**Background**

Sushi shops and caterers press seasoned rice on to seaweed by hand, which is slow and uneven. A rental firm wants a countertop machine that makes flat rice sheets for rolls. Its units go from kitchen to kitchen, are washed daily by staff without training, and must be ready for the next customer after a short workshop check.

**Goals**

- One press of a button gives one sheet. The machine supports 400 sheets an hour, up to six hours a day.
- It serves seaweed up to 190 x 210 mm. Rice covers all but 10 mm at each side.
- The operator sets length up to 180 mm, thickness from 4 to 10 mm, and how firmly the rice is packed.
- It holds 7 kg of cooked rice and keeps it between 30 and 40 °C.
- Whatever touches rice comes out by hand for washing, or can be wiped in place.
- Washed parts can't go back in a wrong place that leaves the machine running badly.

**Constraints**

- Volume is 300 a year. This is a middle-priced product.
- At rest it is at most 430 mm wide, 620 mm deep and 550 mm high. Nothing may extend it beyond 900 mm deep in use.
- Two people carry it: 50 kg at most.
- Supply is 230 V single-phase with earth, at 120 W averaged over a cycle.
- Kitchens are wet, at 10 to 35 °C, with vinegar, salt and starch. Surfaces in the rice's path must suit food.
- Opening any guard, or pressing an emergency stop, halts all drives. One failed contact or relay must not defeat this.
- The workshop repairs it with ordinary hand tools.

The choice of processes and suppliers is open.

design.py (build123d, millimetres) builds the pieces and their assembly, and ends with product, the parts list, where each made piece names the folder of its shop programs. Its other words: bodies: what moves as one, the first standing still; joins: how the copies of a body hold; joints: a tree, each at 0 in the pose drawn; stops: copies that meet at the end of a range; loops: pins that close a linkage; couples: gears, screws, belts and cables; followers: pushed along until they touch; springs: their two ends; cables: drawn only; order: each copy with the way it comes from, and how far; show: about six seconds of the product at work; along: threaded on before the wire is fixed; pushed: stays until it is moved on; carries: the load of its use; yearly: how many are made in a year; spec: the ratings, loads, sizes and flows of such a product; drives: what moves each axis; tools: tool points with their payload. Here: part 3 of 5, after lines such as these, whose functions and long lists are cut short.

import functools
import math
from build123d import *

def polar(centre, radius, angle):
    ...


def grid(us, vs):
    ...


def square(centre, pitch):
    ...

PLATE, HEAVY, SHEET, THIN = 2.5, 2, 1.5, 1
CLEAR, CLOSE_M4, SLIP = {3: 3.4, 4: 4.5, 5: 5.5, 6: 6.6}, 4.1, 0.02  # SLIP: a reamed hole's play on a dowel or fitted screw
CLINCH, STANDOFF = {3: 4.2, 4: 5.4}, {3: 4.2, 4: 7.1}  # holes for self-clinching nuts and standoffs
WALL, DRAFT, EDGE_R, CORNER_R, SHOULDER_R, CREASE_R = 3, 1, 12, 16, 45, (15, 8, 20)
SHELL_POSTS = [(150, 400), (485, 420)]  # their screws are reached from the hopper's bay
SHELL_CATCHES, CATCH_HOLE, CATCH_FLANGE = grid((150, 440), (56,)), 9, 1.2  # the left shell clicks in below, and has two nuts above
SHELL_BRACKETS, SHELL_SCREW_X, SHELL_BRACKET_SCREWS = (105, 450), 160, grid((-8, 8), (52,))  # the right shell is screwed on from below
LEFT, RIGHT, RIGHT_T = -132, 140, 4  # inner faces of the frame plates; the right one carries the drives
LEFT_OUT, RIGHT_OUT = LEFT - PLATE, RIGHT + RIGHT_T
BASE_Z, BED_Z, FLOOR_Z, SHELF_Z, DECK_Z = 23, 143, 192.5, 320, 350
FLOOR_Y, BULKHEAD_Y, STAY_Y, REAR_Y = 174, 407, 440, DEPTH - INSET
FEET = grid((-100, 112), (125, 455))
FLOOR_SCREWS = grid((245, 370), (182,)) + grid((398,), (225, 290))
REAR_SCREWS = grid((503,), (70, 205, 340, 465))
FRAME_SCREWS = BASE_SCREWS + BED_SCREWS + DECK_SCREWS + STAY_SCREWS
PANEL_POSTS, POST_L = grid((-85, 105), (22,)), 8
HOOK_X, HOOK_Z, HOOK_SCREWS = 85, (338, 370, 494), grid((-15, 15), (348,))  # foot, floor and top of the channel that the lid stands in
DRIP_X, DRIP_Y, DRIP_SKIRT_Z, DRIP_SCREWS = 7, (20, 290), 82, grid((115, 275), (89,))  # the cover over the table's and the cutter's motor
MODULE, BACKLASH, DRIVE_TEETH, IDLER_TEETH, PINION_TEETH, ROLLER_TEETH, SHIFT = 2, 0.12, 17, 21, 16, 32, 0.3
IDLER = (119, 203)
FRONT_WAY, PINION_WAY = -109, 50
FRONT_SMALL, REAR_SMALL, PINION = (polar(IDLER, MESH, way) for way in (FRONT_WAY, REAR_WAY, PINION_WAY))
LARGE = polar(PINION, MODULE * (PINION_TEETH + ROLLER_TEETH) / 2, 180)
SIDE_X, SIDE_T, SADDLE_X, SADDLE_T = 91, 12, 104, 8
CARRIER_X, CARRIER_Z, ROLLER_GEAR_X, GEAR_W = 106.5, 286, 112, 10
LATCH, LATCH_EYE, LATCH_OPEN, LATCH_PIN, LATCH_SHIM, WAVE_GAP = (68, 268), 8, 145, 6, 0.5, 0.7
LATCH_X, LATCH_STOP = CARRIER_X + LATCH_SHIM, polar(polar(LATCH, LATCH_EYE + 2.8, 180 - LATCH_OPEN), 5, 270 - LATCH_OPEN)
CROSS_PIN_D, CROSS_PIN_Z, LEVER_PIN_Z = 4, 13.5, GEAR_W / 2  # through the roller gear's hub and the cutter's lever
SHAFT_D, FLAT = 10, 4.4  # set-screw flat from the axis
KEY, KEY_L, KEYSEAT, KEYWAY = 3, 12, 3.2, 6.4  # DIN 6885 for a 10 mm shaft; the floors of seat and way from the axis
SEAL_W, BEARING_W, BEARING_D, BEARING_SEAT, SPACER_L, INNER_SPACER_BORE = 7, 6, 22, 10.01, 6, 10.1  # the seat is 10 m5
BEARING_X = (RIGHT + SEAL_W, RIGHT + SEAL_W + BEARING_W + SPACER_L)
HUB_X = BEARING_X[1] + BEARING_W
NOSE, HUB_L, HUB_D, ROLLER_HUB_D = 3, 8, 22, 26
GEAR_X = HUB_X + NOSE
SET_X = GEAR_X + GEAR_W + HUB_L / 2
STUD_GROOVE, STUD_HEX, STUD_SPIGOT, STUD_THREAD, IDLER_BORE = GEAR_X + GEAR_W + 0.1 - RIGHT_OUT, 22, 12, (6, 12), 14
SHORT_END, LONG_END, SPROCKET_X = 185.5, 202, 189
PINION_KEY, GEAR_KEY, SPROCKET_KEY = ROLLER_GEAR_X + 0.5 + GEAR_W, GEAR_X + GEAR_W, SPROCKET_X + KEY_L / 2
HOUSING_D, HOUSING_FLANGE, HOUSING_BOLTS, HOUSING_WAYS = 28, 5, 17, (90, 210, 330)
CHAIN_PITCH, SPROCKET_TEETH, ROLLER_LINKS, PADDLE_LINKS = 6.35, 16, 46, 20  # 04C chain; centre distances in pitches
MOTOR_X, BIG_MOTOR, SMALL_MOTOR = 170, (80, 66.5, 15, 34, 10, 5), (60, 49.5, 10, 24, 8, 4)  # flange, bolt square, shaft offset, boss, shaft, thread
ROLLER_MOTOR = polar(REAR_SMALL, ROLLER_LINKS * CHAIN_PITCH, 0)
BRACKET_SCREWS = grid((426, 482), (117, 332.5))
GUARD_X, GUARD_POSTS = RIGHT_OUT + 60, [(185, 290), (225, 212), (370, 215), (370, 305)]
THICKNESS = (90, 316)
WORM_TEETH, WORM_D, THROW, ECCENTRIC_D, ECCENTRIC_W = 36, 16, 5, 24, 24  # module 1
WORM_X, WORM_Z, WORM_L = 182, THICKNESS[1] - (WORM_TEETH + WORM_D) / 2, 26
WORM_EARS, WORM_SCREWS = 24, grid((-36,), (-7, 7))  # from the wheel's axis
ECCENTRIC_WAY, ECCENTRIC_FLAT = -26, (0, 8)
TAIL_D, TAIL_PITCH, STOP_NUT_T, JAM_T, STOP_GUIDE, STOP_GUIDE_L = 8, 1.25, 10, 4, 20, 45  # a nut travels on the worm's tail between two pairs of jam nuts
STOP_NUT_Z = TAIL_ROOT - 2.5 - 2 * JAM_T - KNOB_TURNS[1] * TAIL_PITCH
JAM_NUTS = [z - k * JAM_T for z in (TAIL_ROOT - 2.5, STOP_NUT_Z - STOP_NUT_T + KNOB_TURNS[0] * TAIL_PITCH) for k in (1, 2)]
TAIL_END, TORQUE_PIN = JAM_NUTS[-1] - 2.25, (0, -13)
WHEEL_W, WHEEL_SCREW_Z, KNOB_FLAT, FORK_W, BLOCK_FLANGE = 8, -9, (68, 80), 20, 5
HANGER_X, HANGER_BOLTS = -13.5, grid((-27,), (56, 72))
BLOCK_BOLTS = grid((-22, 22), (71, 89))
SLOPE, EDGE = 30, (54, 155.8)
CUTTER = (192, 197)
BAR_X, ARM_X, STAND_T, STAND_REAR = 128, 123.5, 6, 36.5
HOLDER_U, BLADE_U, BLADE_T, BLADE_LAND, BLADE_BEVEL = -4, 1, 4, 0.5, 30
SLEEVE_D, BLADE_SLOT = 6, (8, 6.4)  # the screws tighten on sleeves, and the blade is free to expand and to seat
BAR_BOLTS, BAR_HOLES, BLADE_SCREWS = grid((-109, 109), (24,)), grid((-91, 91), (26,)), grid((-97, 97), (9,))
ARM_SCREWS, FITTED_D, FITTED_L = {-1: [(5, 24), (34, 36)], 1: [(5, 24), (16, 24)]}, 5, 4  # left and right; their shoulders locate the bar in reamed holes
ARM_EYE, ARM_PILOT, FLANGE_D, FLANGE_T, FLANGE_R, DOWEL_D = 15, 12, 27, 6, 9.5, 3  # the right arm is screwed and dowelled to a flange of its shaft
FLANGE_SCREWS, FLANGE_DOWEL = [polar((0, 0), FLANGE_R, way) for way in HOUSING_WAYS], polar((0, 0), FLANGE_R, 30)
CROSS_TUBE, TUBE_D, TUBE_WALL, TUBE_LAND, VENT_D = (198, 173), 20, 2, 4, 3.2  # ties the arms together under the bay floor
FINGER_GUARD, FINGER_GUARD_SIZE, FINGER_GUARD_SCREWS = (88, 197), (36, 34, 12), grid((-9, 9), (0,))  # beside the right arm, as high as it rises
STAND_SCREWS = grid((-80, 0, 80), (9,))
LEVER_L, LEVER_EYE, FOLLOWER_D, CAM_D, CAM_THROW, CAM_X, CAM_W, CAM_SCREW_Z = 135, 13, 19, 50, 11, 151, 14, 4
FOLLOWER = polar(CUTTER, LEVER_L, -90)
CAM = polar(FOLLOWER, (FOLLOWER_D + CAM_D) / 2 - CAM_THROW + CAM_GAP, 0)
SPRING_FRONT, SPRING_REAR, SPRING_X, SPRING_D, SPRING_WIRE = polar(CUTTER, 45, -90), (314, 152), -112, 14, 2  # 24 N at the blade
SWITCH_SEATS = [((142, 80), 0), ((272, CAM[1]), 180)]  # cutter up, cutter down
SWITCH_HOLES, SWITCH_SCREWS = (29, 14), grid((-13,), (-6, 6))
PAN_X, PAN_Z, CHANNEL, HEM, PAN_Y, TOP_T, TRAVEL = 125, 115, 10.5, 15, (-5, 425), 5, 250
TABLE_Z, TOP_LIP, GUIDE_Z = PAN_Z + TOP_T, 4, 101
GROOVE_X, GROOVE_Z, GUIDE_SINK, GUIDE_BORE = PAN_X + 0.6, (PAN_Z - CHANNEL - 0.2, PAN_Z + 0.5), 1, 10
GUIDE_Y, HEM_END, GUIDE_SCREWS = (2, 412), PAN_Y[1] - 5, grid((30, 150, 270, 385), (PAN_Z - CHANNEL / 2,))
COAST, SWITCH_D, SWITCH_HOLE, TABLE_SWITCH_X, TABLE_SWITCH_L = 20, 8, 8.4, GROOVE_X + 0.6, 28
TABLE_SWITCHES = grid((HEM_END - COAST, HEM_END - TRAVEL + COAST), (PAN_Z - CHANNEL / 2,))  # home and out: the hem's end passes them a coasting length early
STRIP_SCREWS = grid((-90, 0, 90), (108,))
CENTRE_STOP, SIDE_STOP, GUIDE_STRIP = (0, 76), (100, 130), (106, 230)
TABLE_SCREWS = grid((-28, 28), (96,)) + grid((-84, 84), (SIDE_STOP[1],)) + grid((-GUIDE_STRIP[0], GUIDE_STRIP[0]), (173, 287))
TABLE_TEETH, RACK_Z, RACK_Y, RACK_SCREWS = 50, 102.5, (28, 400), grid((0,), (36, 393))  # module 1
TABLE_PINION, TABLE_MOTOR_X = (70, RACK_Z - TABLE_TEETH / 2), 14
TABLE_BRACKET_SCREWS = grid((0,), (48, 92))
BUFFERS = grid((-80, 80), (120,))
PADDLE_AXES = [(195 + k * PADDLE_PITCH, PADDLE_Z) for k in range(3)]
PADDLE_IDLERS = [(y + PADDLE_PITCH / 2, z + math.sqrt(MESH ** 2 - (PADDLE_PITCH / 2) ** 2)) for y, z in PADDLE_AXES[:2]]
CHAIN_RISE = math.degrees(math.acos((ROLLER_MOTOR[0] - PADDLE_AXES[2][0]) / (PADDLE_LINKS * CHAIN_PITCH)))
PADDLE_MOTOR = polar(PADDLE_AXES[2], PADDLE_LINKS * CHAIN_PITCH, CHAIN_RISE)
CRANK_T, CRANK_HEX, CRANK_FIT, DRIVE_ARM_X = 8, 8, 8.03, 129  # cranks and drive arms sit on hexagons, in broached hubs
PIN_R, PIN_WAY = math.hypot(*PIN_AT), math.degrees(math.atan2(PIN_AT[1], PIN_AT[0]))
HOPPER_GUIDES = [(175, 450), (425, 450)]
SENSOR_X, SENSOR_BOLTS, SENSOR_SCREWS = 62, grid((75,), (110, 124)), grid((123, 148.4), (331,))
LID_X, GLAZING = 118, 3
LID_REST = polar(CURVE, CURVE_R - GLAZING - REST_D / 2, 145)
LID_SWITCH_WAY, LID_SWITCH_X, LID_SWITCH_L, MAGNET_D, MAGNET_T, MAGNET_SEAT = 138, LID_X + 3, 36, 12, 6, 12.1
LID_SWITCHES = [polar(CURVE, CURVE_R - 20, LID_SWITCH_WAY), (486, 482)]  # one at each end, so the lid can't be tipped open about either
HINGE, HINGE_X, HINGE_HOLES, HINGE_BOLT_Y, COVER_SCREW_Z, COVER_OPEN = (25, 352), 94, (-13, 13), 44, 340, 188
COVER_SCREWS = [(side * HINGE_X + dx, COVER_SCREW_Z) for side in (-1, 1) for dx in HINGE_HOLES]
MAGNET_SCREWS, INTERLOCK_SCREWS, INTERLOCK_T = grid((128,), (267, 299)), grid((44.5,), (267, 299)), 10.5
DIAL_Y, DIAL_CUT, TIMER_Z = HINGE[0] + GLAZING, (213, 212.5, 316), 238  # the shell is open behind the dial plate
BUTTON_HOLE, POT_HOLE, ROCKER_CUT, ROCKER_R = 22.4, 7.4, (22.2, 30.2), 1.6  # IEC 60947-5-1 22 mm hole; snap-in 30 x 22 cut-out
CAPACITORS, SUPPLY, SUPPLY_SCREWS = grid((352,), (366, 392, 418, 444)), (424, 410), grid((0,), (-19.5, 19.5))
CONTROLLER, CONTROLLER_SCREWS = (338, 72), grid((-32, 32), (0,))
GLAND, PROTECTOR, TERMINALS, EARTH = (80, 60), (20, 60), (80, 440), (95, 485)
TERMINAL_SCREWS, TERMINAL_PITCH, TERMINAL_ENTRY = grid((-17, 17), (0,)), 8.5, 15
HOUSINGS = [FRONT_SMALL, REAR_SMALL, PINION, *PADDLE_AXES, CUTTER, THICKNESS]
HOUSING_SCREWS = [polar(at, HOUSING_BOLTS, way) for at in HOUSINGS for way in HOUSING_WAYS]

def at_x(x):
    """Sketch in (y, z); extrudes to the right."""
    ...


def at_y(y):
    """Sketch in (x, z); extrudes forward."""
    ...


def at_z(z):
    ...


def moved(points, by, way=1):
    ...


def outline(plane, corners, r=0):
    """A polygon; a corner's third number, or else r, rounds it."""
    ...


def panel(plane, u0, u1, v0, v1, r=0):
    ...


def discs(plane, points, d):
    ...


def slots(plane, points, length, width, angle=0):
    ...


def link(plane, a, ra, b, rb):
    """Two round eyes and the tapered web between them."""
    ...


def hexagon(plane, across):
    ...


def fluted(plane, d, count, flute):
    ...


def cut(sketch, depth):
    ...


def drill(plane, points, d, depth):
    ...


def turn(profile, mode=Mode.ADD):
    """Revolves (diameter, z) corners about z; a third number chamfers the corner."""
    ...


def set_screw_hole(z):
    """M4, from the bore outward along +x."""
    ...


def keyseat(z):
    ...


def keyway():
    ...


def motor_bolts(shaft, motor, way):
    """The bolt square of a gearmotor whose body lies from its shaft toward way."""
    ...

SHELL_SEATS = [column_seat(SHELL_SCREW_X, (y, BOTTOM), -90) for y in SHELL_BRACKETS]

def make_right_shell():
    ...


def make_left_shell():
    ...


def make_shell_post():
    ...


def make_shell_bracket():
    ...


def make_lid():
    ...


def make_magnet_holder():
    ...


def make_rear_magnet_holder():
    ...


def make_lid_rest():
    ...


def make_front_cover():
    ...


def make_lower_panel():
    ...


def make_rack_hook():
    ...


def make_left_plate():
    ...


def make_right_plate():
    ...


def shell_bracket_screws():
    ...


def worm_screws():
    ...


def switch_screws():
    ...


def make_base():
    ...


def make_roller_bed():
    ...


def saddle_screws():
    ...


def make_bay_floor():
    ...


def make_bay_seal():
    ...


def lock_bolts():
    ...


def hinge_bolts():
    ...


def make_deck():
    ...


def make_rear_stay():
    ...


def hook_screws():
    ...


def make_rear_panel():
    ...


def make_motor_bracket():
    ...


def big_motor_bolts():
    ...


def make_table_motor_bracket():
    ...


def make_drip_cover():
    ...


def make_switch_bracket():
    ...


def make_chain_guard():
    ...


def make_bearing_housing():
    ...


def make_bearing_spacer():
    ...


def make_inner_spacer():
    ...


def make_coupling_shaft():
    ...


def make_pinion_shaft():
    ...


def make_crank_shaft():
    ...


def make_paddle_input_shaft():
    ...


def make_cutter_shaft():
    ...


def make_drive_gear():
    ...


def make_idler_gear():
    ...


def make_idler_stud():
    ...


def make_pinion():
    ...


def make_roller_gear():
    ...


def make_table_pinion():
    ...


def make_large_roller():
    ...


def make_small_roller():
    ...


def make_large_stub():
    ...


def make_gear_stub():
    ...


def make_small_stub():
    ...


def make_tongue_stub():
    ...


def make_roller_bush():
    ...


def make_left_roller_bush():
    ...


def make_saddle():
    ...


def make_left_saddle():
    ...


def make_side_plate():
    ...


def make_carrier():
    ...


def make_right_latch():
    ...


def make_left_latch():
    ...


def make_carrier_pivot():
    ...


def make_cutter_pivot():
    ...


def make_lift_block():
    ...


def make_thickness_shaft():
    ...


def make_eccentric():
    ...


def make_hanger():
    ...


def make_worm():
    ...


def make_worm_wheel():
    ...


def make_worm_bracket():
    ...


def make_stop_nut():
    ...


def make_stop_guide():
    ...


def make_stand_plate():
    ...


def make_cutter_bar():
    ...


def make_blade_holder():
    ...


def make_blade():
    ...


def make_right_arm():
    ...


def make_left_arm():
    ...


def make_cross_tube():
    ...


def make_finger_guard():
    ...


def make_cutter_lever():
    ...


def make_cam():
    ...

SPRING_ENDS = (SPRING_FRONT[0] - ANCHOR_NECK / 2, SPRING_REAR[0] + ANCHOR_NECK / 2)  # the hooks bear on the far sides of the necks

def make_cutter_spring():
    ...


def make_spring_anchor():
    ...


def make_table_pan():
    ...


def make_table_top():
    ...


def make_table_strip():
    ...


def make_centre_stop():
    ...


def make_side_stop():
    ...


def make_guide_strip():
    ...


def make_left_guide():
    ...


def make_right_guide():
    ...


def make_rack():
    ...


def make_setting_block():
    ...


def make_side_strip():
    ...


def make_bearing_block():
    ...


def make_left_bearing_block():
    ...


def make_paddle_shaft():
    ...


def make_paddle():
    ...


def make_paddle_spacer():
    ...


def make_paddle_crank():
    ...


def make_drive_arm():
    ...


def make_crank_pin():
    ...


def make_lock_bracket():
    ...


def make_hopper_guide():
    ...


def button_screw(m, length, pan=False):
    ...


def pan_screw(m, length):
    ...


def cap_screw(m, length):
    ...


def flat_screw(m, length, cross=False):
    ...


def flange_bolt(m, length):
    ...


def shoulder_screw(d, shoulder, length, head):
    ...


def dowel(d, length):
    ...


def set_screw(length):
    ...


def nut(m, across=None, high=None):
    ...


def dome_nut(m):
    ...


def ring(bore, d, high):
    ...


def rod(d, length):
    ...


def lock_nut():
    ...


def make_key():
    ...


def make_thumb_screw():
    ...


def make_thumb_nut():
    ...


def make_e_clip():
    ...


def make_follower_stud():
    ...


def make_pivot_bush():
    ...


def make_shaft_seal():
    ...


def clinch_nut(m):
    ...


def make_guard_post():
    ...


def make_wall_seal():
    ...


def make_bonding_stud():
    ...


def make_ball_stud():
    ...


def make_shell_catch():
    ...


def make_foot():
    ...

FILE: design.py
def make_buffer():
    with BuildPart() as buffer:
        turn([(0, -6), (4, -6, 0.3), (4, 0), (13, 0), (11, STAY_Y - PAN_Y[1], 1), (0, STAY_Y - PAN_Y[1])])
    return buffer.part


def grommet(hole):
    with BuildPart() as body:
        turn([(0.75 * hole, -2), (hole + 2.5, -2, 0.8), (hole + 2.5, 0), (hole, 0), (hole, RIGHT_T), (1.25 * hole, RIGHT_T), (1.25 * hole, RIGHT_T + 2, 0.8), (0.75 * hole, RIGHT_T + 2)])
    return body.part


def make_deck_leaf():
    with BuildPart() as leaf:
        extrude(panel(at_z(DECK_Z), -20, 20, HINGE[0], 50), amount=SHEET)
        extrude(discs(at_x(-20), [HINGE], 6), amount=40)
        cut(panel(at_z(340), -7, 7, 10, 32), 20)
        extrude(discs(at_x(-20), [HINGE], 3), amount=40)
        drill(at_z(DECK_Z), grid(HINGE_HOLES, (HINGE_BOLT_Y,)), CLEAR[4], SHEET)
    return leaf.part


def make_cover_leaf():
    with BuildPart() as leaf:
        extrude(panel(at_y(DIAL_Y + SHEET), -20, 20, 333, 348), amount=SHEET)
        extrude(outline(at_x(-6.8), [(25, 349.4), (DIAL_Y, 347.4), (DIAL_Y + SHEET, 347.4), (DIAL_Y + SHEET, 349), (27, 352)]), amount=13.6)
        extrude(discs(at_x(-6.8), [HINGE], 6), amount=13.6)
        drill(at_x(-20), [HINGE], 3.1, 40)
        drill(at_y(DIAL_Y), grid(HINGE_HOLES, (COVER_SCREW_Z,)), CLEAR[4], -SHEET)
    return leaf.part


def make_plunger_body():
    with BuildPart() as body:
        extrude(hexagon(Plane.XY, 14), amount=7)
        turn([(0, -12.5), (12, -12.5, 0.7), (12, 0), (0, 0)])
        drill(at_z(7), [(0, 0)], 6.05, -20)
    return body.part

def make_plunger_pin():
    with BuildPart() as pin:
        turn([(0, -18.5), (6, -18.5, 0.6), (6, 7), (14, 7), (12, 16), (14, 20), (21, 25), (21, 28, 1.2), (0, 29.5)])
    return pin.part


# ---------------------------------------------------------------- motors, chains and electric parts
def motor_case(motor, head, length):
    """A square gearhead with its motor behind it; the shaft stands at the origin, off the middle."""
    flange, bolts, off, boss, d, m = motor
    with BuildPart() as case:
        extrude(panel(Plane.XY, off - flange / 2, off + flange / 2, -flange / 2, flange / 2, 5), amount=-head - 7)
        with Locations((off, 0, -head - 7)):
            Cylinder(flange / 2 - 0.5, length - 7, align=(Align.CENTER, Align.CENTER, Align.MAX))
        fillet(case.edges().sort_by(Axis.Z)[0], 5)
        extrude(discs(Plane.XY, [(0, 0)], boss), amount=3)
        drill(at_z(3), [(0, 0)], d + 0.06, -18)
        drill(Plane.XY, square((off, 0), bolts), m, -14)
    return case.part


def motor_shaft(motor):
    d = motor[4]
    with BuildPart() as shaft:
        turn([(0, -14.9), (d, -14.9), (d, 32, 0.5), (0, 32)])
        if motor is BIG_MOTOR:
            keyseat(SPROCKET_KEY - MOTOR_X)
        else:
            cut(panel(at_x(d / 2 - 0.6), -d, d, 7, 32), d)
    return shaft.part


SPROCKET_R, SPROCKET_W = CHAIN_PITCH / 2 / math.sin(math.pi / SPROCKET_TEETH), 2.8


def make_sprocket():
    with BuildPart() as sprocket:
        with BuildSketch():
            Circle(SPROCKET_R + 1.3)
            with PolarLocations(SPROCKET_R, SPROCKET_TEETH):
                Circle(1.75, mode=Mode.SUBTRACT)
                Polygon((-0.9, -1.5), (1.5, -2.9), (1.5, 2.9), (-0.9, 1.5), align=None, mode=Mode.SUBTRACT)
        extrude(amount=SPROCKET_W)
        turn([(0, SPROCKET_W), (22, SPROCKET_W), (22, 13, 0.5), (0, 13)])
        drill(Plane.XY, [(0, 0)], SHAFT_D + 0.02, 13)
        keyway()
        set_screw_hole(9)
    return sprocket.part


def chain(pitches, phase):
    """A closed loop round two equal sprockets, the second on +x; phase is the angle of a tooth gap."""
    span, wrap, step = pitches * CHAIN_PITCH, SPROCKET_TEETH / 2, 360 / SPROCKET_TEETH
    pins = []
    for k in range(2 * pitches + SPROCKET_TEETH):
        half, s = divmod((k - (phase - 90) % step / step) % (2 * (pitches + wrap)), pitches + wrap)
        u, v = (s * CHAIN_PITCH, SPROCKET_R) if s < pitches else polar((span, 0), SPROCKET_R, 90 - (s - pitches) * step)
        pins.append((span - u, -v) if half else (u, v))
    with BuildPart() as loop:  # the link plates as two bands
        for z in (-1.45, SPROCKET_W + 0.2):
            with BuildSketch(at_z(z)):
                with Locations((span / 2, 0)):
                    SlotCenterToCenter(span, 2 * SPROCKET_R + 5.8)
                    SlotCenterToCenter(span, 2 * SPROCKET_R - 5.8, mode=Mode.SUBTRACT)
            extrude(amount=1.25)
        extrude(discs(at_z(-2.1), pins, 3.3), amount=SPROCKET_W + 4.2)
    return loop.part


def barrel_switch(d, length):
    with BuildPart() as switch:  # senses toward +z
        turn([(0, -length), (6, -length), (6, 4 - length), (d, 4 - length), (d, 0, 0.5), (0, 0)])
    return switch.part


def make_rice_sensor():
    with BuildPart() as sensor:
        extrude(panel(at_x(SENSOR_X), 120, 151.4, 315, 335, 2.5), amount=-11)
        extrude(discs(at_y(120), [(SENSOR_X - 5.5, 324)], 7), amount=5)
        drill(at_x(SENSOR_X), SENSOR_SCREWS, 3.2, -11)
    return sensor.part


def make_sensor_lens():
    with BuildPart() as lens:
        extrude(panel(at_z(315), SENSOR_X - 9, SENSOR_X - 2, 126, 146, 1.5), amount=-0.8)
    return lens.part


def make_interlock():
    with BuildPart() as switch:
        extrude(panel(at_x(RIGHT - SHEET), 38.5, 50.5, 260, 306, 2), amount=-INTERLOCK_T - 2.5)
        drill(at_x(RIGHT - SHEET - INTERLOCK_T), INTERLOCK_SCREWS, 8, -2.5)
        drill(at_x(RIGHT - SHEET), INTERLOCK_SCREWS, 4.3, -INTERLOCK_T)
    return switch.part


def make_interlock_magnet():
    with BuildPart() as magnet:
        extrude(panel(at_y(DIAL_Y), 122, 134, 260, 306, 2), amount=-8)
        drill(at_y(DIAL_Y), MAGNET_SCREWS, 4.3, -8)
    return magnet.part


def make_heater_pad():
    with BuildPart() as pad:
        extrude(panel(Plane.XY, -68, 68, -60, 60, 5), amount=-1.5)
        extrude(panel(at_z(-1.5), 30, 60, 30, 50, 4), amount=-5)  # thermostat and thermal fuse
    return pad.part


def make_counter_knob():
    with BuildPart() as knob:  # the ring; gears inside the unit join it to the hub
        extrude(fluted(at_z(0.5), 40, 28, 3), amount=31)
        drill(Plane.XY, [(0, 0)], 35.1, 32)
        drill(at_x(0), [(0, 12)], 4.5, 20)
    return knob.part


def make_counter_hub():
    with BuildPart() as hub:
        turn([(SHAFT_D, 0.5), (18, 0.5), (18, 18), (22, 18), (22, 22), (0, 22), (0, 19), (SHAFT_D, 19)])
        set_screw_hole(12)
    return hub.part


def make_counter_face():
    with BuildPart() as face:  # runs on the hub's collar and stands still: its torque pin lies in the dial plate
        turn([(18.1, 0), (35, 0), (35, 31.6), (37.5, 31.6), (37.5, 32.5, 0.5), (0, 32.5), (0, 22.05), (22.1, 22.05), (22.1, 17.95), (18.1, 17.95)])
        extrude(discs(Plane.XY, [TORQUE_PIN], 4), amount=-4)
        drill(at_x(0), [(0, 12)], 4.5, 20)
        cut(panel(at_z(32.5), -12.5, 12.5, -4.5, 4.5, 0.8), -2.5)
        for x in (-9, -3, 3, 9):  # the four digit wheels
            extrude(panel(at_z(30), x - 2.6, x + 2.6, -3.8, 3.8), amount=1.5)
        drill(at_z(32.5), [(0, 10)], 2, -0.8)  # reset
    return face.part


def make_timer_case():
    with BuildPart() as case:
        extrude(panel(Plane.XY, -24, 24, -24, 24, 1.5), amount=10)
        extrude(panel(Plane.XY, -22.4, 22.4, -22.4, 22.4), amount=-48)
        extrude(discs(at_z(-48), [(0, 0)], 30), amount=-10)  # octal socket
        turn([(36, 10), (39, 10), (39, 12.5, 0.6), (36, 12.5)])
        drill(at_z(10), [(0, 0)], 6.1, -8)
        drill(at_z(10), [(15.5, 19.5), (19.5, 15.5)], 3, -1)  # pilot lamps
        drill(at_z(10), [(-17.5, -17.5), (17.5, -17.5)], 5, -1)  # range selectors
    return case.part


def make_timer_cover():
    with BuildPart() as cover:  # clear; it clips over the bezel and leaves the dial free
        extrude(panel(Plane.XY, -26, 26, -26, 26, 3), amount=12)
        chamfer(cover.faces().sort_by(Axis.Z)[-1].edges(), 1.2)
        cut(panel(Plane.XY, -24, 24, -24, 24, 1.5), 10)
        drill(Plane.XY, [(0, 0)], 39.4, 12)
    return cover.part


def make_timer_dial():
    with BuildPart() as dial:
        turn([(0, 2.1), (6, 2.1), (6, 10.1), (35.4, 10.1), (35.4, 13, 0.5), (12, 13), (11, 16, 0.6), (0, 16)])
        extrude(outline(at_z(13), [(-1.2, 5), (1.2, 5), (0.3, 16), (-0.3, 16)]), amount=0.8)
        with BuildSketch(at_z(13)):
            with PolarLocations(15.6, 31, -45, 279):
                Rectangle(2.4, 0.4)
        extrude(amount=-0.3, mode=Mode.SUBTRACT)
    return dial.part


def make_timer_clamp():
    with BuildPart() as clamp:
        extrude(panel(at_z(-SHEET), -25, 25, -25, 25, 1), amount=-8)
        cut(panel(at_z(-SHEET), -22.4, 22.4, -22.4, 22.4), -8)
    return clamp.part


def make_potentiometer():
    with BuildPart() as pot:
        turn([(0, -WALL - 12), (24, -WALL - 12, 1), (24, -WALL), (7, -WALL), (7, 4.5), (6.05, 4.5), (6.05, -8), (0, -8)])
    return pot.part


def make_density_knob():
    with BuildPart() as knob:
        turn([(0, 1.5), (26, 1.5), (26, 3.5), (22, 5), (0, 5)])
        extrude(fluted(at_z(5), 22, 8, 5), amount=10)
        drill(at_z(1.5), [(0, 0)], 13, 3.2)
        drill(at_z(1.5), [(0, 0)], 6, 11.5)
        cut(panel(at_z(15), -0.4, 0.4, 8.2, 12), -0.4)
    return knob.part


def button_housing(bezel, high, depth):
    with BuildPart() as housing:
        turn([(0, -depth), (20, -depth, 1), (20, -12), (22, -12), (22, 0), (bezel, 0), (bezel, high, 1), (14, high), (14, -6), (0, -6)])
    return housing.part


def mushroom(d, low, high, lens=0):
    with BuildPart() as head:
        revolve(outline(Plane.XZ, [(0, -2), (6.95, -2), (6.95, low), (d / 2, low, 1), (d / 2, high - 1, 2), (d / 4, high, 20), (0, high)]), Axis.Z)
        turn([(d - 0.6, low + 2.5), (d + 1, low + 2.5), (d + 1, low + 3), (d - 0.6, low + 3)], Mode.SUBTRACT)  # seam between cap and skirt
        if lens:  # seam round the middle of the cap
            turn([(lens, high - 0.5), (lens + 0.8, high - 0.5), (lens + 0.8, high + 1), (lens, high + 1)], Mode.SUBTRACT)
    return head.part


def rocker_housing(plate=0):
    (wide, high), play = ROCKER_CUT, 0.1
    with BuildPart() as housing:
        extrude(panel(Plane.XY, -13, 13, -16.5, 16.5, 1), amount=2.2)
        if plate:
            extrude(panel(Plane.XY, -14, 14, -plate / 2, plate / 2, 0.5), amount=0.8)
        extrude(panel(Plane.XY, play - wide / 2, wide / 2 - play, play - high / 2, high / 2 - play, ROCKER_R), amount=-22)
        for side in (-1, 1):  # catches behind the panel
            extrude(outline(at_x(-5), [(side * 14, -WALL - 0.15), (side * (high / 2 + 0.5), -WALL - 0.15), (side * 14, -12)]), amount=10)
        cut(panel(at_z(2.2), -9, 9, -12.5, 12.5), -9)
        drill(at_x(-10.3), [(0, -1)], 2.1, 20.6)
    return housing.part


def rocker(proud):
    with BuildPart() as key:
        extrude(outline(at_x(-8.8), [(-10.5, -3), (10.5, -3), (11.5, proud, 0.8), (0, (proud + 2.6) / 2 - 0.6), (-11.5, 2.6, 0.8)]), amount=17.6)
        extrude(discs(at_x(-10.2), [(0, -1)], 2), amount=20.4)
    return key.part


def make_power_supply():
    with BuildPart() as supply:
        extrude(panel(Plane.XY, -25.5, 25.5, -31, 31, 1), amount=28)
        extrude(panel(Plane.XY, -21, 21, -43, -31), amount=16)  # terminals
        cut(slots(at_z(28), grid((-12, 12), range(-24, 25, 6)), 18, 2.5), -1)
        drill(Plane.XY, SUPPLY_SCREWS, 3, 4.5)
    return supply.part


def make_capacitor():
    with BuildPart() as capacitor:
        extrude(panel(Plane.XY, 5, 38, -8.5, 8.5, 2), amount=26)
        extrude(panel(Plane.XY, -4.5, 6, -4.5, 4.5, 2), amount=2)
        drill(Plane.XY, [(0, 0)], CLEAR[3], 2)
    return capacitor.part


def make_speed_controller():
    with BuildPart() as controller:
        extrude(panel(Plane.XY, -26, 26, -25, 25, 2), amount=48)
        extrude(panel(Plane.XY, -38, 38, -14, 14, 3), amount=3)
        drill(Plane.XY, CONTROLLER_SCREWS, CLEAR[4], 3)
    return controller.part


def make_terminal_block():
    with BuildPart() as block:  # its screws lie under a lid, and the wires enter from the sides
        extrude(panel(Plane.XY, -21, 21, -9, 9, 1), amount=5)
        extrude(panel(Plane.XY, -13, 13, -9, 9), amount=22)
        extrude(panel(at_z(22), -13.5, 13.5, -13, 13, 1), amount=2)
        for side in (-1, 1):
            drill(at_y(9 * side), grid((-TERMINAL_PITCH, 0, TERMINAL_PITCH), (TERMINAL_ENTRY,)), 4, 4 * side)
        drill(at_y(9), [(0, TERMINAL_ENTRY)], 7.2, 4)  # takes the cord's sheath
        drill(Plane.XY, TERMINAL_SCREWS, CLEAR[3], 5)
    return block.part


def make_earth_tag():
    with BuildPart() as tag:
        extrude(link(Plane.XY, (0, 0), 4, (-13, 0), 2), amount=0.8)
        drill(Plane.XY, [(0, 0)], 4.3, 0.8)
    return tag.part


def make_gland():
    with BuildPart() as gland:
        extrude(hexagon(Plane.XY, 19), amount=5)
        turn([(0, -8), (16, -8), (16, 5), (18.5, 5), (18.5, 14), (13, 19), (0, 19)])
        drill(at_z(-8), [(0, 0)], 7.2, 27)
    return gland.part


def make_protector():
    with BuildPart() as protector:
        extrude(panel(at_z(-SHEET), -15, 15, -9, 9, 1), amount=-32)
        turn([(0, -SHEET), (12, -SHEET), (12, 6), (7, 6), (7, 11), (0, 11)])
    return protector.part


def make_protector_cap():
    with BuildPart() as cap:
        turn([(12, 0), (19, 0), (19, 6, 1), (14, 14, 1.5), (0, 14), (0, 12), (10, 12), (12, 6.5)])
    return cap.part


def make_plug():
    with BuildPart() as plug:  # CEE 7/7
        turn([(0, 0), (36, 0, 1), (36, 18), (24, 34), (12, 42), (10, 58), (0, 58)])
        extrude(discs(Plane.XY, grid((0,), (-9.5, 9.5)), 4.8), amount=-19)
    return plug.part


# ---------------------------------------------------------------- placing
def on_x(x, at, angle=0, way=1):
    """A piece's z along +x (or -x) through the point (y, z), its x turned to angle."""
    return Location(Plane((x, *at), x_dir=(0, *polar((0, 0), 1, angle)), z_dir=(way, 0, 0)))


def on_y(y, at, way=-1):
    return Location(Plane((at[0], y, at[1]), x_dir=(1, 0, 0), z_dir=(0, way, 0)))


def on_z(z, at, way=1, angle=0):
    return Location(Plane((*at, z), x_dir=(*polar((0, 0), 1, angle), 0), z_dir=(0, 0, way)))


def set_screw_at(z, length=6, flat=FLAT):
    return Location(Plane((flat + length, 0, z), x_dir=(0, 0, 1), z_dir=(1, 0, 0)))


def over_key(z):
    return set_screw_at(z, 5, KEYSEAT + KEY) * set_screw(5)


def meshed(angle, count, way, mate, near=0):
    """The angle of a gear with mate teeth that lies toward way from a gear at angle; as close to near as its teeth allow."""
    tooth = way + 180 - (angle - way) * count / mate + 180 / mate
    return tooth + round((near - tooth) * mate / 360) * 360 / mate


def toward(a, b):
    return math.degrees(math.atan2(b[1] - a[1], b[0] - a[0]))


COUPLING_ANGLE, CRANK_ANGLE = -90, PIN_WAY + 90
IDLER_ANGLE = meshed(COUPLING_ANGLE, DRIVE_TEETH, FRONT_WAY + 180, IDLER_TEETH)
PINION_ANGLE = meshed(IDLER_ANGLE, IDLER_TEETH, PINION_WAY, DRIVE_TEETH, 80)
LARGE_ANGLE = meshed(PINION_ANGLE, PINION_TEETH, 180, ROLLER_TEETH, 180)
GEARS = list(zip(HOUSINGS, [COUPLING_ANGLE] * 2 + [PINION_ANGLE] + [CRANK_ANGLE] * 3))
IDLERS = [(IDLER, IDLER_ANGLE)] + [(at, meshed(CRANK_ANGLE, DRIVE_TEETH, toward(axis, at), IDLER_TEETH)) for axis, at in zip(PADDLE_AXES, PADDLE_IDLERS)]
SPROCKETS = [(REAR_SMALL, COUPLING_ANGLE), (ROLLER_MOTOR, COUPLING_ANGLE), (PADDLE_AXES[2], CRANK_ANGLE), (PADDLE_MOTOR, CRANK_ANGLE)]
ECCENTRIC = polar(THICKNESS, THROW, ECCENTRIC_WAY)
CUTTING = Location((0, *EDGE), (SLOPE, 0, 0))
KNOB_SEAT, TIMER_SEAT = on_y(DIAL_Y, (WORM_X, WORM_Z)), on_y(DIAL_Y, (WORM_X, TIMER_Z))
WORM_SEAT = on_y(THICKNESS[0], (WORM_X, WORM_Z))
UP_Y, DOWN_Y = 163.3, CAM[0] + CAM_THROW + CAM_D / 2 + 1.5  # sensing faces, set by their nuts
SWITCHES = [on_y(UP_Y, (RIGHT_OUT + SWITCH_HOLES[0], SWITCH_SEATS[0][0][1]), 1), on_y(DOWN_Y, (RIGHT_OUT + SWITCH_HOLES[1], CAM[1]))]
SWITCH_WALLS = [UP_Y - SWITCH_SEATS[0][0][0], SWITCH_SEATS[1][0][0] - DOWN_Y]  # from the sensing face
ANCHORS = [(-ARM_X, SPRING_FRONT), (LEFT, SPRING_REAR)]
PLUG = Location(Plane((-30, 539, 18), x_dir=(0, 0, 1), z_dir=(1, 0, 0)))
SIDES = (-1, 1)

if __name__ == "__main__":
    housing, spacer, seal, inner_ring, outer_ring = make_bearing_housing(), make_bearing_spacer(), make_shaft_seal(), ring(10, 13.8, 6), ring(14.4, 22, 6)
    gear, idler, idler_stud, sprocket, e_clip, bush = make_drive_gear(), make_idler_gear(), make_idler_stud(), make_sprocket(), make_e_clip(), make_pivot_bush()
    coupling, crank_shaft, drive_arm, crank_pin = make_coupling_shaft(), make_crank_shaft(), make_drive_arm(), make_crank_pin()
    inner_spacer, left_block = make_inner_spacer(), make_left_bearing_block()
    paddle, paddle_shaft, paddle_spacer, paddle_crank, block = make_paddle(), make_paddle_shaft(), make_paddle_spacer(), make_paddle_crank(), make_bearing_block()
    small_roller, small_stub, tongue_stub, side_plate = make_small_roller(), make_small_stub(), make_tongue_stub(), make_side_plate()
    foot, hook, post, bonding_stud, lid_rest, hopper_guide = make_foot(), make_rack_hook(), make_shell_post(), make_bonding_stud(), make_lid_rest(), make_hopper_guide()
    worm_bracket, switch_bracket, lock_bracket, setting_block = make_worm_bracket(), make_switch_bracket(), make_lock_bracket(), make_setting_block()
    side_strip, side_stop, guide_strip, buffer, anchor, lid_switch = make_side_strip(), make_side_stop(), make_guide_strip(), make_buffer(), make_spring_anchor(), barrel_switch(12, LID_SWITCH_L)
    deck_leaf, cover_leaf, switch, capacitor, thumb_nut = make_deck_leaf(), make_cover_leaf(), barrel_switch(SWITCH_D, 44), make_capacitor(), make_thumb_nut()
    shell_bracket, guard_post, washer, key, thumb_screw = make_shell_bracket(), make_guard_post(), ring(4.3, 9, 0.8), make_key(), make_thumb_screw()
    ball_stud, catch, table_switch = make_ball_stud(), make_shell_catch(), barrel_switch(SWITCH_D, TABLE_SWITCH_L)
    assembly = Compound(children=[
        Location() * make_base(),  # Base-1
        Location() * make_left_plate(),  # Left plate-1
        Location() * make_right_plate(),  # Right plate-1
        Location() * make_roller_bed(),  # Roller bed-1
        Location() * make_bay_floor(),  # Bay floor-1
        Location() * make_deck(),  # Deck-1
        Location() * make_rear_stay(),  # Rear stay-1
        Location() * make_rear_panel(),  # Rear panel-1
        *[on_x(LEFT + HEAVY, p) * clinch_nut(4) for p in FRAME_SCREWS],  # Left frame nut
        *[on_x(RIGHT - HEAVY, p, way=-1) * clinch_nut(4) for p in FRAME_SCREWS],  # Right frame nut
        *[on_x(LEFT + SHEET, p) * clinch_nut(3) for p in FLOOR_SCREWS + REAR_SCREWS],  # Left panel nut
        *[on_x(RIGHT - SHEET, p, way=-1) * clinch_nut(3) for p in FLOOR_SCREWS + REAR_SCREWS],  # Right panel nut
        *[on_x(LEFT_OUT, p, way=-1) * button_screw(4, 8) for p in FRAME_SCREWS],  # Left frame screw
        *[on_x(RIGHT_OUT, p) * button_screw(4, 8) for p in FRAME_SCREWS],  # Right frame screw
        *[on_x(LEFT_OUT, p, way=-1) * button_screw(3, 6) for p in FLOOR_SCREWS + REAR_SCREWS],  # Left panel screw
        *[on_x(RIGHT_OUT, p) * button_screw(3, 8) for p in FLOOR_SCREWS + REAR_SCREWS],  # Right panel screw
        *[on_z(BASE_Z, p) * foot for p in FEET],  # Foot
        *[on_z(BASE_Z + HEAVY, p) * nut(6) for p in FEET],  # Foot nut
        Location() * make_lower_panel(),  # Lower panel-1
        *[on_z(BASE_Z + HEAVY, p, -1) * ring(4, STANDOFF[4], HEAVY + POST_L) for p in PANEL_POSTS],  # Panel post
        *[on_z(BASE_Z - POST_L - SHEET, p, -1) * button_screw(4, 6) for p in PANEL_POSTS],  # Lower panel screw
        *[Location((side * HOOK_X, 0, 0)) * hook for side in SIDES],  # Rack hook
        *[on_y(REAR_Y - SHEET, p) * clinch_nut(3) for p in hook_screws()],  # Hook nut
        *[on_y(REAR_Y + SHEET, p, 1) * button_screw(3, 5) for p in hook_screws()],  # Hook screw
        Location() * make_bay_seal(),  # Bay seal-1
        Location() * make_wall_seal(),  # Wall seal-1
        Location() * make_right_shell(),  # Right shell-1
        *[on_x(RIGHT_OUT, p) * post for p in SHELL_POSTS],  # Shell post
        *[on_x(RIGHT, p, way=-1) * button_screw(4, 12) for p in SHELL_POSTS],  # Post screw
        *[Location((0, y, 0)) * shell_bracket for y in SHELL_BRACKETS],  # Shell bracket
        *[on_x(RIGHT_OUT + PLATE, p) * button_screw(4, 8) for p in shell_bracket_screws()],  # Shell bracket screw
        *[seat.location * on_z(-WALL - PLATE, (0, 0), -1) * clinch_nut(4) for seat in SHELL_SEATS],  # Shell bracket nut
        *[seat.location * button_screw(4, 8) for seat in SHELL_SEATS],  # Shell screw
        Location() * make_left_shell(),  # Left shell-1
        *[on_x(LEFT_OUT, p) * bonding_stud for p in SHELL_POSTS],  # Bonding stud
        *[on_x(LEFT, p) * dome_nut(4) for p in SHELL_POSTS],  # Shell nut
        *[on_x(LEFT_OUT, p) * ball_stud for p in SHELL_CATCHES],  # Ball stud
        *[on_x(LEFT_OUT, p) * catch for p in SHELL_CATCHES],  # Shell catch
        Location() * make_lid(),  # Lid-1
        Location() * make_magnet_holder(),  # Magnet holder-1
        Location() * make_rear_magnet_holder(),  # Rear magnet holder-1
        *[on_x(LID_X - MAGNET_T, p) * rod(MAGNET_D, MAGNET_T) for p in LID_SWITCHES],  # Lid magnet
        *[on_x(LID_SWITCH_X, p, way=-1) * lid_switch for p in LID_SWITCHES],  # Lid switch
        *[on_x(x, p, 90, way) * nut(12, 17, 4) for p in LID_SWITCHES for x, way in ((RIGHT, -1), (RIGHT_OUT, 1))],  # Lid switch nut
        *[on_x(x, LID_REST, way=way) * lid_rest for x, way in ((LEFT, 1), (RIGHT, -1))],  # Lid rest
        *[on_x(x, LID_REST, way=way) * button_screw(4, 12) for x, way in ((LEFT_OUT, -1), (RIGHT_OUT, 1))],  # Lid rest screw
        Location() * make_front_cover(),  # Front cover-1
        *[Location((side * HINGE_X, 0, 0)) * deck_leaf for side in SIDES],  # Deck leaf
        *[Location((side * HINGE_X, 0, 0)) * cover_leaf for side in SIDES],  # Cover leaf
        *[on_z(DECK_Z - HEAVY, p, -1) * clinch_nut(4) for p in hinge_bolts() + lock_bolts()],  # Deck nut
        *[on_z(DECK_Z + SHEET, p) * flange_bolt(4, 6) for p in hinge_bolts()],  # Hinge bolt
        *[on_y(DIAL_Y + SHEET, p, 1) * button_screw(4, 8) for p in COVER_SCREWS],  # Cover screw
        Location() * make_interlock_magnet(),  # Interlock magnet-1
        *[on_y(DIAL_Y + 8, p, 1) * button_screw(4, 16) for p in MAGNET_SCREWS],  # Magnet screw
        *[on_y(HINGE[0], p) * washer for p in COVER_SCREWS + MAGNET_SCREWS],  # Cover washer
        *[on_y(HINGE[0] - 0.8, p) * dome_nut(4) for p in COVER_SCREWS + MAGNET_SCREWS],  # Cover nut
        *[on_x(RIGHT, p) * housing for p in HOUSINGS],  # Bearing housing
        *[on_x(RIGHT_OUT + HOUSING_FLANGE, p) * cap_screw(3, 8) for p in HOUSING_SCREWS],  # Housing screw
        *[on_x(RIGHT, p) * seal for p in HOUSINGS],  # Shaft seal
        *[on_x(BEARING_X[0] + BEARING_W, p) * spacer for p in HOUSINGS],  # Bearing spacer
        *[on_x(BEARING_X[0] + BEARING_W, p) * inner_spacer for p in HOUSINGS],  # Inner spacer
        *[on_x(x, p) * outer_ring for p in HOUSINGS for x in BEARING_X],  # Outer ring
        *[on_x(x, p) * inner_ring for p in HOUSINGS for x in BEARING_X],  # Inner ring
        *[on_x(0, p, COUPLING_ANGLE) * coupling for p in (FRONT_SMALL, REAR_SMALL)],  # Coupling shaft
        on_x(0, PINION, PINION_ANGLE) * make_pinion_shaft(),  # Pinion shaft-1
        *[on_x(0, *place) * crank_shaft for place in GEARS[3:5]],  # Crank shaft
        on_x(0, CUTTER) * make_cutter_shaft(),  # Cutter shaft-1
        on_x(0, *GEARS[5]) * make_paddle_input_shaft(),  # Paddle input shaft-1
        *[on_x(GEAR_X, *place) * gear for place in GEARS],  # Drive gear
        *[on_x(GEAR_KEY, *place) * key for place in GEARS],  # Gear key
        *[on_x(0, *place) * over_key(SET_X) for place in GEARS],  # Gear set screw
        *[on_x(RIGHT_OUT, p) * idler_stud for p, _ in IDLERS],  # Idler stud
        *[on_x(RIGHT, p, way=-1) * ring(6.4, 18, 1.6) for p, _ in IDLERS],  # Stud washer
        *[on_x(RIGHT - 1.6, p, way=-1) * button_screw(6, 12) for p, _ in IDLERS],  # Stud screw
        *[on_x(GEAR_X, *place) * idler for place in IDLERS],  # Idler gear
        *[on_x(GEAR_X, p) * ring(SHAFT_D, IDLER_BORE, GEAR_W) for p, _ in IDLERS],  # Idler bush
        *[on_x(GEAR_X + GEAR_W + 0.12, p, -90) * e_clip for p, _ in IDLERS],  # Idler clip
        Location() * make_motor_bracket(),  # Motor bracket-1
        *[on_x(RIGHT_OUT + PLATE, p) * flange_bolt(4, 8) for p in BRACKET_SCREWS],  # Bracket bolt
        on_x(MOTOR_X, ROLLER_MOTOR) * motor_case(BIG_MOTOR, 42, 85),  # Roller motor-1
        on_x(MOTOR_X, *SPROCKETS[1]) * motor_shaft(BIG_MOTOR),  # Roller motor shaft-1
        on_x(MOTOR_X, PADDLE_MOTOR) * motor_case(BIG_MOTOR, 42, 95),  # Paddle motor-1
        on_x(MOTOR_X, *SPROCKETS[3]) * motor_shaft(BIG_MOTOR),  # Paddle motor shaft-1
        *[on_x(MOTOR_X + PLATE, p) * flange_bolt(5, 12) for p in big_motor_bolts()],  # Motor screw
        *[on_x(SPROCKET_X, *place) * sprocket for place in SPROCKETS],  # Sprocket
        *[on_x(SPROCKET_KEY, *place) * key for place in SPROCKETS],  # Sprocket key
        *[on_x(SPROCKET_X, *place) * over_key(9) for place in SPROCKETS],  # Sprocket set screw
        on_x(SPROCKET_X, REAR_SMALL) * chain(ROLLER_LINKS, COUPLING_ANGLE),  # Roller chain-1
        on_x(SPROCKET_X, PADDLE_AXES[2], CHAIN_RISE) * chain(PADDLE_LINKS, CRANK_ANGLE - CHAIN_RISE),  # Paddle chain-1
        *[on_x(RIGHT_OUT, p) * guard_post for p in GUARD_POSTS],  # Guard post
        *[on_x(RIGHT, p, way=-1) * button_screw(4, 10) for p in GUARD_POSTS],  # Guard post screw
        Location() * make_chain_guard(),  # Chain guard-1
        *[on_x(GUARD_X + SHEET, p) * button_screw(4, 8) for p in GUARD_POSTS],  # Guard screw
        on_x(ROLLER_GEAR_X + 0.5, PINION, PINION_ANGLE) * make_pinion(),  # Pinion-1
        on_x(PINION_KEY, PINION, PINION_ANGLE) * key,  # Pinion key-1
        on_x(ROLLER_GEAR_X + 0.5, PINION, PINION_ANGLE) * over_key(GEAR_W + HUB_L / 2),  # Pinion set screw-1
        on_x(0, LARGE) * make_large_roller(),  # Large roller-1
        on_x(0, LARGE, way=-1) * make_large_stub(),  # Large stub-1
        on_x(0, LARGE, LARGE_ANGLE) * make_gear_stub(),  # Gear stub-1
        on_x(ROLLER_GEAR_X, LARGE, LARGE_ANGLE) * make_roller_gear(),  # Roller gear-1
        on_x(ROLLER_GEAR_X, LARGE, LARGE_ANGLE) * on_x(-12, (0, CROSS_PIN_Z)) * rod(CROSS_PIN_D, 24),  # Cross pin-1
        on_x(0, LARGE, way=-1) * make_left_roller_bush(),  # Left roller bush-1
        on_x(0, LARGE) * make_roller_bush(),  # Roller bush-1
        *[on_x(0, p, way=-1) * small_roller for p in (FRONT_SMALL, REAR_SMALL)],  # Small roller
        *[on_x(0, p, way=-1) * small_stub for p in (FRONT_SMALL, REAR_SMALL)],  # Small stub
        *[on_x(0, p, COUPLING_ANGLE) * tongue_stub for p in (FRONT_SMALL, REAR_SMALL)],  # Tongue stub
        Location((-SADDLE_X - SADDLE_T, 0, 0)) * make_left_saddle(),  # Left saddle-1
        Location((SADDLE_X, 0, 0)) * make_saddle(),  # Saddle-1
        *[on_z(BED_Z - HEAVY, p, -1) * button_screw(4, 12) for p in saddle_screws()],  # Saddle screw
        *[Location((x, 0, 0)) * side_plate for x in (-SIDE_X - SIDE_T, SIDE_X)],  # Side plate
        Location() * make_carrier(),  # Carrier-1
        *[on_x(side * CARRIER_X, PINION, way=side) * bush for side in SIDES],  # Carrier bush
        on_x(LEFT, PINION) * make_carrier_pivot(),  # Carrier pivot-1
        on_x(LEFT, CUTTER) * make_cutter_pivot(),  # Cutter pivot-1
        *[on_x(LEFT_OUT, p, way=-1) * button_screw(4, 8) for p in (PINION, CUTTER)],  # Pivot screw
        Location() * make_left_latch(),  # Left latch-1
        Location() * make_right_latch(),  # Right latch-1

        *[on_x(side * CARRIER_X, LATCH, way=side) * ring(LATCH_PIN + 0.1, 14, LATCH_SHIM) for side in SIDES],  # Latch shim
        *[on_x(side * (LATCH_X + HEAVY), LATCH, way=side) * ring(6.4, 12, 0.5) for side in SIDES],  # Latch wave washer
        *[on_x(side * CARRIER_X, LATCH, way=side) * shoulder_screw(LATCH_PIN, LATCH_SHIM + HEAVY + WAVE_GAP, 8, 12) for side in SIDES],  # Latch screw
        *[on_x(side * (CARRIER_X - PLATE), LATCH, way=-side) * lock_nut() for side in SIDES],  # Latch nut
        *[on_x(side * CARRIER_X, LATCH_STOP, way=side) * cap_screw(3, 4) for side in SIDES],  # Latch stop
        Location() * make_lift_block(),  # Lift block-1
        *[on_z(CARRIER_Z - PLATE, p, -1) * clinch_nut(4) for p in BLOCK_BOLTS],  # Block nut
        *[on_z(CARRIER_Z + BLOCK_FLANGE, p) * flange_bolt(4, 10) for p in BLOCK_BOLTS],  # Block bolt
        on_x(0, THICKNESS, ECCENTRIC_WAY) * make_thickness_shaft(),  # Thickness shaft-1
        on_x(0, ECCENTRIC, ECCENTRIC_WAY) * make_eccentric(),  # Eccentric-1
        on_x(0, THICKNESS, ECCENTRIC_WAY) * set_screw_at(sum(ECCENTRIC_FLAT) / 2, 8) * set_screw(8),  # Eccentric set screw-1
        Location() * make_hanger(),  # Hanger-1
        on_x(HANGER_X - PLATE, THICKNESS, way=-1) * bush,  # Hanger bush-1
        *[on_z(DECK_Z - HEAVY - t, p, -1) * clinch_nut(4) for t, bolts in ((PLATE, HANGER_BOLTS), (HEAVY, SENSOR_BOLTS)) for p in bolts],  # Bracket nut
        *[on_z(DECK_Z, p) * flange_bolt(4, 8) for p in HANGER_BOLTS + SENSOR_BOLTS],  # Deck bolt
        on_x(WORM_X, THICKNESS, ECCENTRIC_WAY) * make_worm_wheel(),  # Worm wheel-1
        on_x(WORM_X, THICKNESS, ECCENTRIC_WAY) * set_screw_at(WHEEL_SCREW_Z) * set_screw(6),  # Wheel set screw-1
        WORM_SEAT * make_worm(),  # Worm-1
        *[WORM_SEAT * Pos(0, 0, z) * nut(TAIL_D, 13, JAM_T) for z in JAM_NUTS],  # Jam nut
        WORM_SEAT * Pos(0, 0, STOP_NUT_Z - STOP_NUT_T) * make_stop_nut(),  # Stop nut-1
        on_y(THICKNESS[0] + WORM_EARS + PLATE, (WORM_X - STOP_GUIDE, WORM_Z), 1) * make_stop_guide(),  # Stop guide-1
        on_y(THICKNESS[0] + WORM_EARS, (WORM_X - STOP_GUIDE, WORM_Z)) * button_screw(4, 8),  # Stop guide screw-1
        *[on_x(RIGHT_OUT, (THICKNESS[0], WORM_Z), angle) * worm_bracket for angle in (0, 180)],  # Worm bracket
        *[on_y(THICKNESS[0] + side * WORM_EARS, (WORM_X, WORM_Z), -side) * bush for side in SIDES],  # Worm bush
        *[on_x(RIGHT_OUT + PLATE, p) * washer for p in worm_screws()],  # Worm bracket washer
        *[on_x(RIGHT_OUT + PLATE + 0.8, p) * button_screw(4, 8) for p in worm_screws()],  # Worm bracket screw
        CUTTING * make_stand_plate(),  # Stand plate-1
        *[CUTTING * on_z(-STAND_T - HEAVY, p, -1) * clinch_nut(4) for p in STAND_SCREWS],  # Stand nut
        *[CUTTING * Location(p) * flat_screw(4, 10, True) for p in STAND_SCREWS],  # Stand screw
        CUTTING * make_cutter_bar(),  # Cutter bar-1
        CUTTING * make_blade_holder(),  # Blade holder-1
        CUTTING * Location((0, BLADE_U, 0)) * make_blade(),  # Blade-1
        *[CUTTING * on_y(-6, p) * flange_bolt(5, 8) for p in BAR_BOLTS],  # Bar bolt
        *[CUTTING * on_y(HOLDER_U, p) * flat_screw(4, 16, True) for p in BLADE_SCREWS],  # Blade screw
        *[CUTTING * on_y(BLADE_U, p, 1) * ring(4.3, SLEEVE_D, BLADE_T) for p in BLADE_SCREWS],  # Blade sleeve
        *[CUTTING * on_y(BLADE_U + BLADE_T, p, 1) * ring(4.3, 12, 1) for p in BLADE_SCREWS],  # Blade washer
        *[CUTTING * on_y(BLADE_U + BLADE_T + 1, p, 1) * lock_nut() for p in BLADE_SCREWS],  # Blade nut
        Location((-ARM_X - PLATE, 0, 0)) * make_left_arm(),  # Left arm-1
        Location((ARM_X, 0, 0)) * make_right_arm(),  # Right arm-1
        on_x(0, CROSS_TUBE) * make_cross_tube(),  # Cross tube-1
        *[CUTTING * on_x(side * (BAR_X - FITTED_L), p, way=side) * shoulder_screw(FITTED_D, FITTED_L, 5, 9) for side in SIDES for p in ARM_SCREWS[side]],  # Arm screw
        *[CUTTING * on_x(side * ARM_X, p, 90, -side) * nut(4) for side in SIDES for p in ARM_SCREWS[side]],  # Arm nut
        on_x(-ARM_X - PLATE, CUTTER, way=-1) * bush,  # Arm bush-1
        *[on_x(ARM_X, p, way=-1) * button_screw(4, 8) for p in moved(FLANGE_SCREWS, CUTTER)],  # Flange screw
        on_x(ARM_X, *moved([FLANGE_DOWEL], CUTTER)) * dowel(DOWEL_D, 8),  # Flange dowel-1
        on_x(RIGHT, FINGER_GUARD, way=-1) * make_finger_guard(),  # Finger guard-1
        *[on_x(RIGHT - FINGER_GUARD_SIZE[2], p, way=-1) * flat_screw(4, 16) for p in moved(FINGER_GUARD_SCREWS, FINGER_GUARD)],  # Finger guard screw
        *[on_x(x, p) * anchor for x, p in ANCHORS],  # Spring anchor
        *[on_x(x - PLATE, p, way=-1) * button_screw(4, 8) for x, p in ANCHORS],  # Anchor screw
        on_y(SPRING_ENDS[0], (SPRING_X, SPRING_FRONT[1]), 1) * make_cutter_spring(),  # Cutter spring-1
        on_x(GEAR_X, CUTTER) * make_cutter_lever(),  # Cutter lever-1
        on_x(GEAR_X, CUTTER) * on_x(-12, (0, LEVER_PIN_Z)) * rod(CROSS_PIN_D, 24),  # Lever pin-1
        on_x(HUB_X, FOLLOWER, way=-1) * make_follower_stud(),  # Follower stud-1
        on_x(HUB_X - 0.6, FOLLOWER, way=-1) * ring(10.05, FOLLOWER_D, 11),  # Follower roller-1
        on_x(GEAR_X + GEAR_W, FOLLOWER) * nut(8),  # Follower nut-1
        on_x(CAM_X, polar(CAM, CAM_THROW, 0), 180) * make_cam(),  # Cam-1
        on_x(CAM_X, CAM, 180) * set_screw_at(CAM_SCREW_Z, 8, 3.4) * set_screw(8),  # Cam set screw-1
        on_x(RIGHT, CAM) * motor_case(SMALL_MOTOR, 30, 65),  # Cutter motor-1
        on_x(RIGHT, CAM, 180) * motor_shaft(SMALL_MOTOR),  # Cutter motor shaft-1
        *[on_x(RIGHT_OUT, p) * button_screw(4, 10) for p in motor_bolts(CAM, SMALL_MOTOR, 0)],  # Cutter motor screw
        *[on_x(RIGHT_OUT, *seat) * switch_bracket for seat in SWITCH_SEATS],  # Switch bracket
        *[on_x(RIGHT_OUT + PLATE, p) * button_screw(4, 8) for p in switch_screws()],  # Switch bracket screw
        *[place * switch for place in SWITCHES],  # Position switch
        *[place * Pos(0, 0, z) * nut(8, 13, 4) for place, far in zip(SWITCHES, SWITCH_WALLS) for z in (-far, -far - PLATE - 4)],  # Switch nut
        *[on_x(TABLE_SWITCH_X, p, way=-1) * table_switch for p in TABLE_SWITCHES],  # Table switch
        *[on_x(RIGHT_OUT, p) * nut(8, 13, 4) for p in TABLE_SWITCHES],  # Table switch nut
        Location() * make_table_pan(),  # Table pan-1
        Location() * make_table_top(),  # Table top-1
        Location() * make_table_strip(),  # Table strip-1
        *[on_y(PAN_Y[0] + SHEET, p, 1) * clinch_nut(3) for p in STRIP_SCREWS],  # Strip nut
        *[on_y(PAN_Y[0] - PLATE, p) * flat_screw(3, 6, True) for p in STRIP_SCREWS],  # Strip screw
        on_z(TABLE_Z, CENTRE_STOP) * make_centre_stop(),  # Centre stop-1
        *[on_z(TABLE_Z, (side * SIDE_STOP[0], SIDE_STOP[1]), angle=90 - 90 * side) * side_stop for side in SIDES],  # Side stop
        *[on_z(TABLE_Z, (side * GUIDE_STRIP[0], GUIDE_STRIP[1])) * guide_strip for side in SIDES],  # Guide strip
        *[on_z(PAN_Z - SHEET, p, -1) * clinch_nut(3) for p in TABLE_SCREWS],  # Table nut
        *[on_z(TABLE_Z + SHEET, p) * pan_screw(3, 10) for p in TABLE_SCREWS],  # Table screw
        Location() * make_rack(),  # Rack-1
        *[on_z(PAN_Z, p) * button_screw(3, 8) for p in RACK_SCREWS],  # Rack screw
        Location() * make_left_guide(),  # Left guide-1
        Location() * make_right_guide(),  # Right guide-1
        *[on_x(LEFT_OUT, p, way=-1) * clinch_nut(4) for p in GUIDE_SCREWS + HOPPER_GUIDES],  # Guide nut
        *[on_x(-GROOVE_X - GUIDE_SINK, p) * flat_screw(4, 10) for p in GUIDE_SCREWS],  # Left guide screw
        *[on_x(GROOVE_X, p, way=-1) * flat_screw(4, 20) for p in GUIDE_SCREWS],  # Right guide screw
        *[on_y(STAY_Y, p) * buffer for p in BUFFERS],  # Buffer
        *[on_y(STAY_Y + HEAVY, p, 1) * clinch_nut(4) for p in BUFFERS],  # Buffer nut
        Location() * make_table_motor_bracket(),  # Table motor bracket-1
        *[on_z(BASE_Z, p, -1) * clinch_nut(4) for p in TABLE_BRACKET_SCREWS + [EARTH]],  # Base nut
        *[on_z(BASE_Z + HEAVY + PLATE, p) * button_screw(4, 8) for p in TABLE_BRACKET_SCREWS],  # Table bracket screw
        on_x(TABLE_MOTOR_X, TABLE_PINION, -90, -1) * motor_case(SMALL_MOTOR, 30, 65),  # Table motor-1
        on_x(TABLE_MOTOR_X, TABLE_PINION, 90, -1) * motor_shaft(SMALL_MOTOR),  # Table motor shaft-1
        *[on_x(TABLE_MOTOR_X - PLATE, p, way=-1) * button_screw(4, 10) for p in motor_bolts(TABLE_PINION, SMALL_MOTOR, -90)],  # Table motor screw
        on_x(GEAR_W / 2, TABLE_PINION, 90, -1) * make_table_pinion(),  # Table pinion-1
        on_x(GEAR_W / 2, TABLE_PINION, 90, -1) * set_screw_at(GEAR_W + HUB_L / 2, 6, 3.4) * set_screw(6),  # Table set screw-1
        Location() * make_drip_cover(),  # Drip cover-1
        *[on_x(RIGHT - THIN, p, way=-1) * clinch_nut(3) for p in DRIP_SCREWS],  # Drip cover nut
        *[on_x(RIGHT_OUT, p) * button_screw(3, 8) for p in DRIP_SCREWS],  # Drip cover screw
        *[on_x(DRIVE_ARM_X, p, PIN_WAY) * drive_arm for p in PADDLE_AXES],  # Drive arm
        *[on_x(DRIVE_ARM_X, polar(p, PIN_R, PIN_WAY), way=-1) * crank_pin for p in PADDLE_AXES],  # Crank pin
        *[on_x(DRIVE_ARM_X + CRANK_T, polar(p, PIN_R, PIN_WAY)) * flat_screw(4, 10) for p in PADDLE_AXES],  # Crank pin screw
        *[on_x(DRIVE_ARM_X, p, way=-1) * ring(5.3, 15, 1) for p in PADDLE_AXES],  # Shaft washer
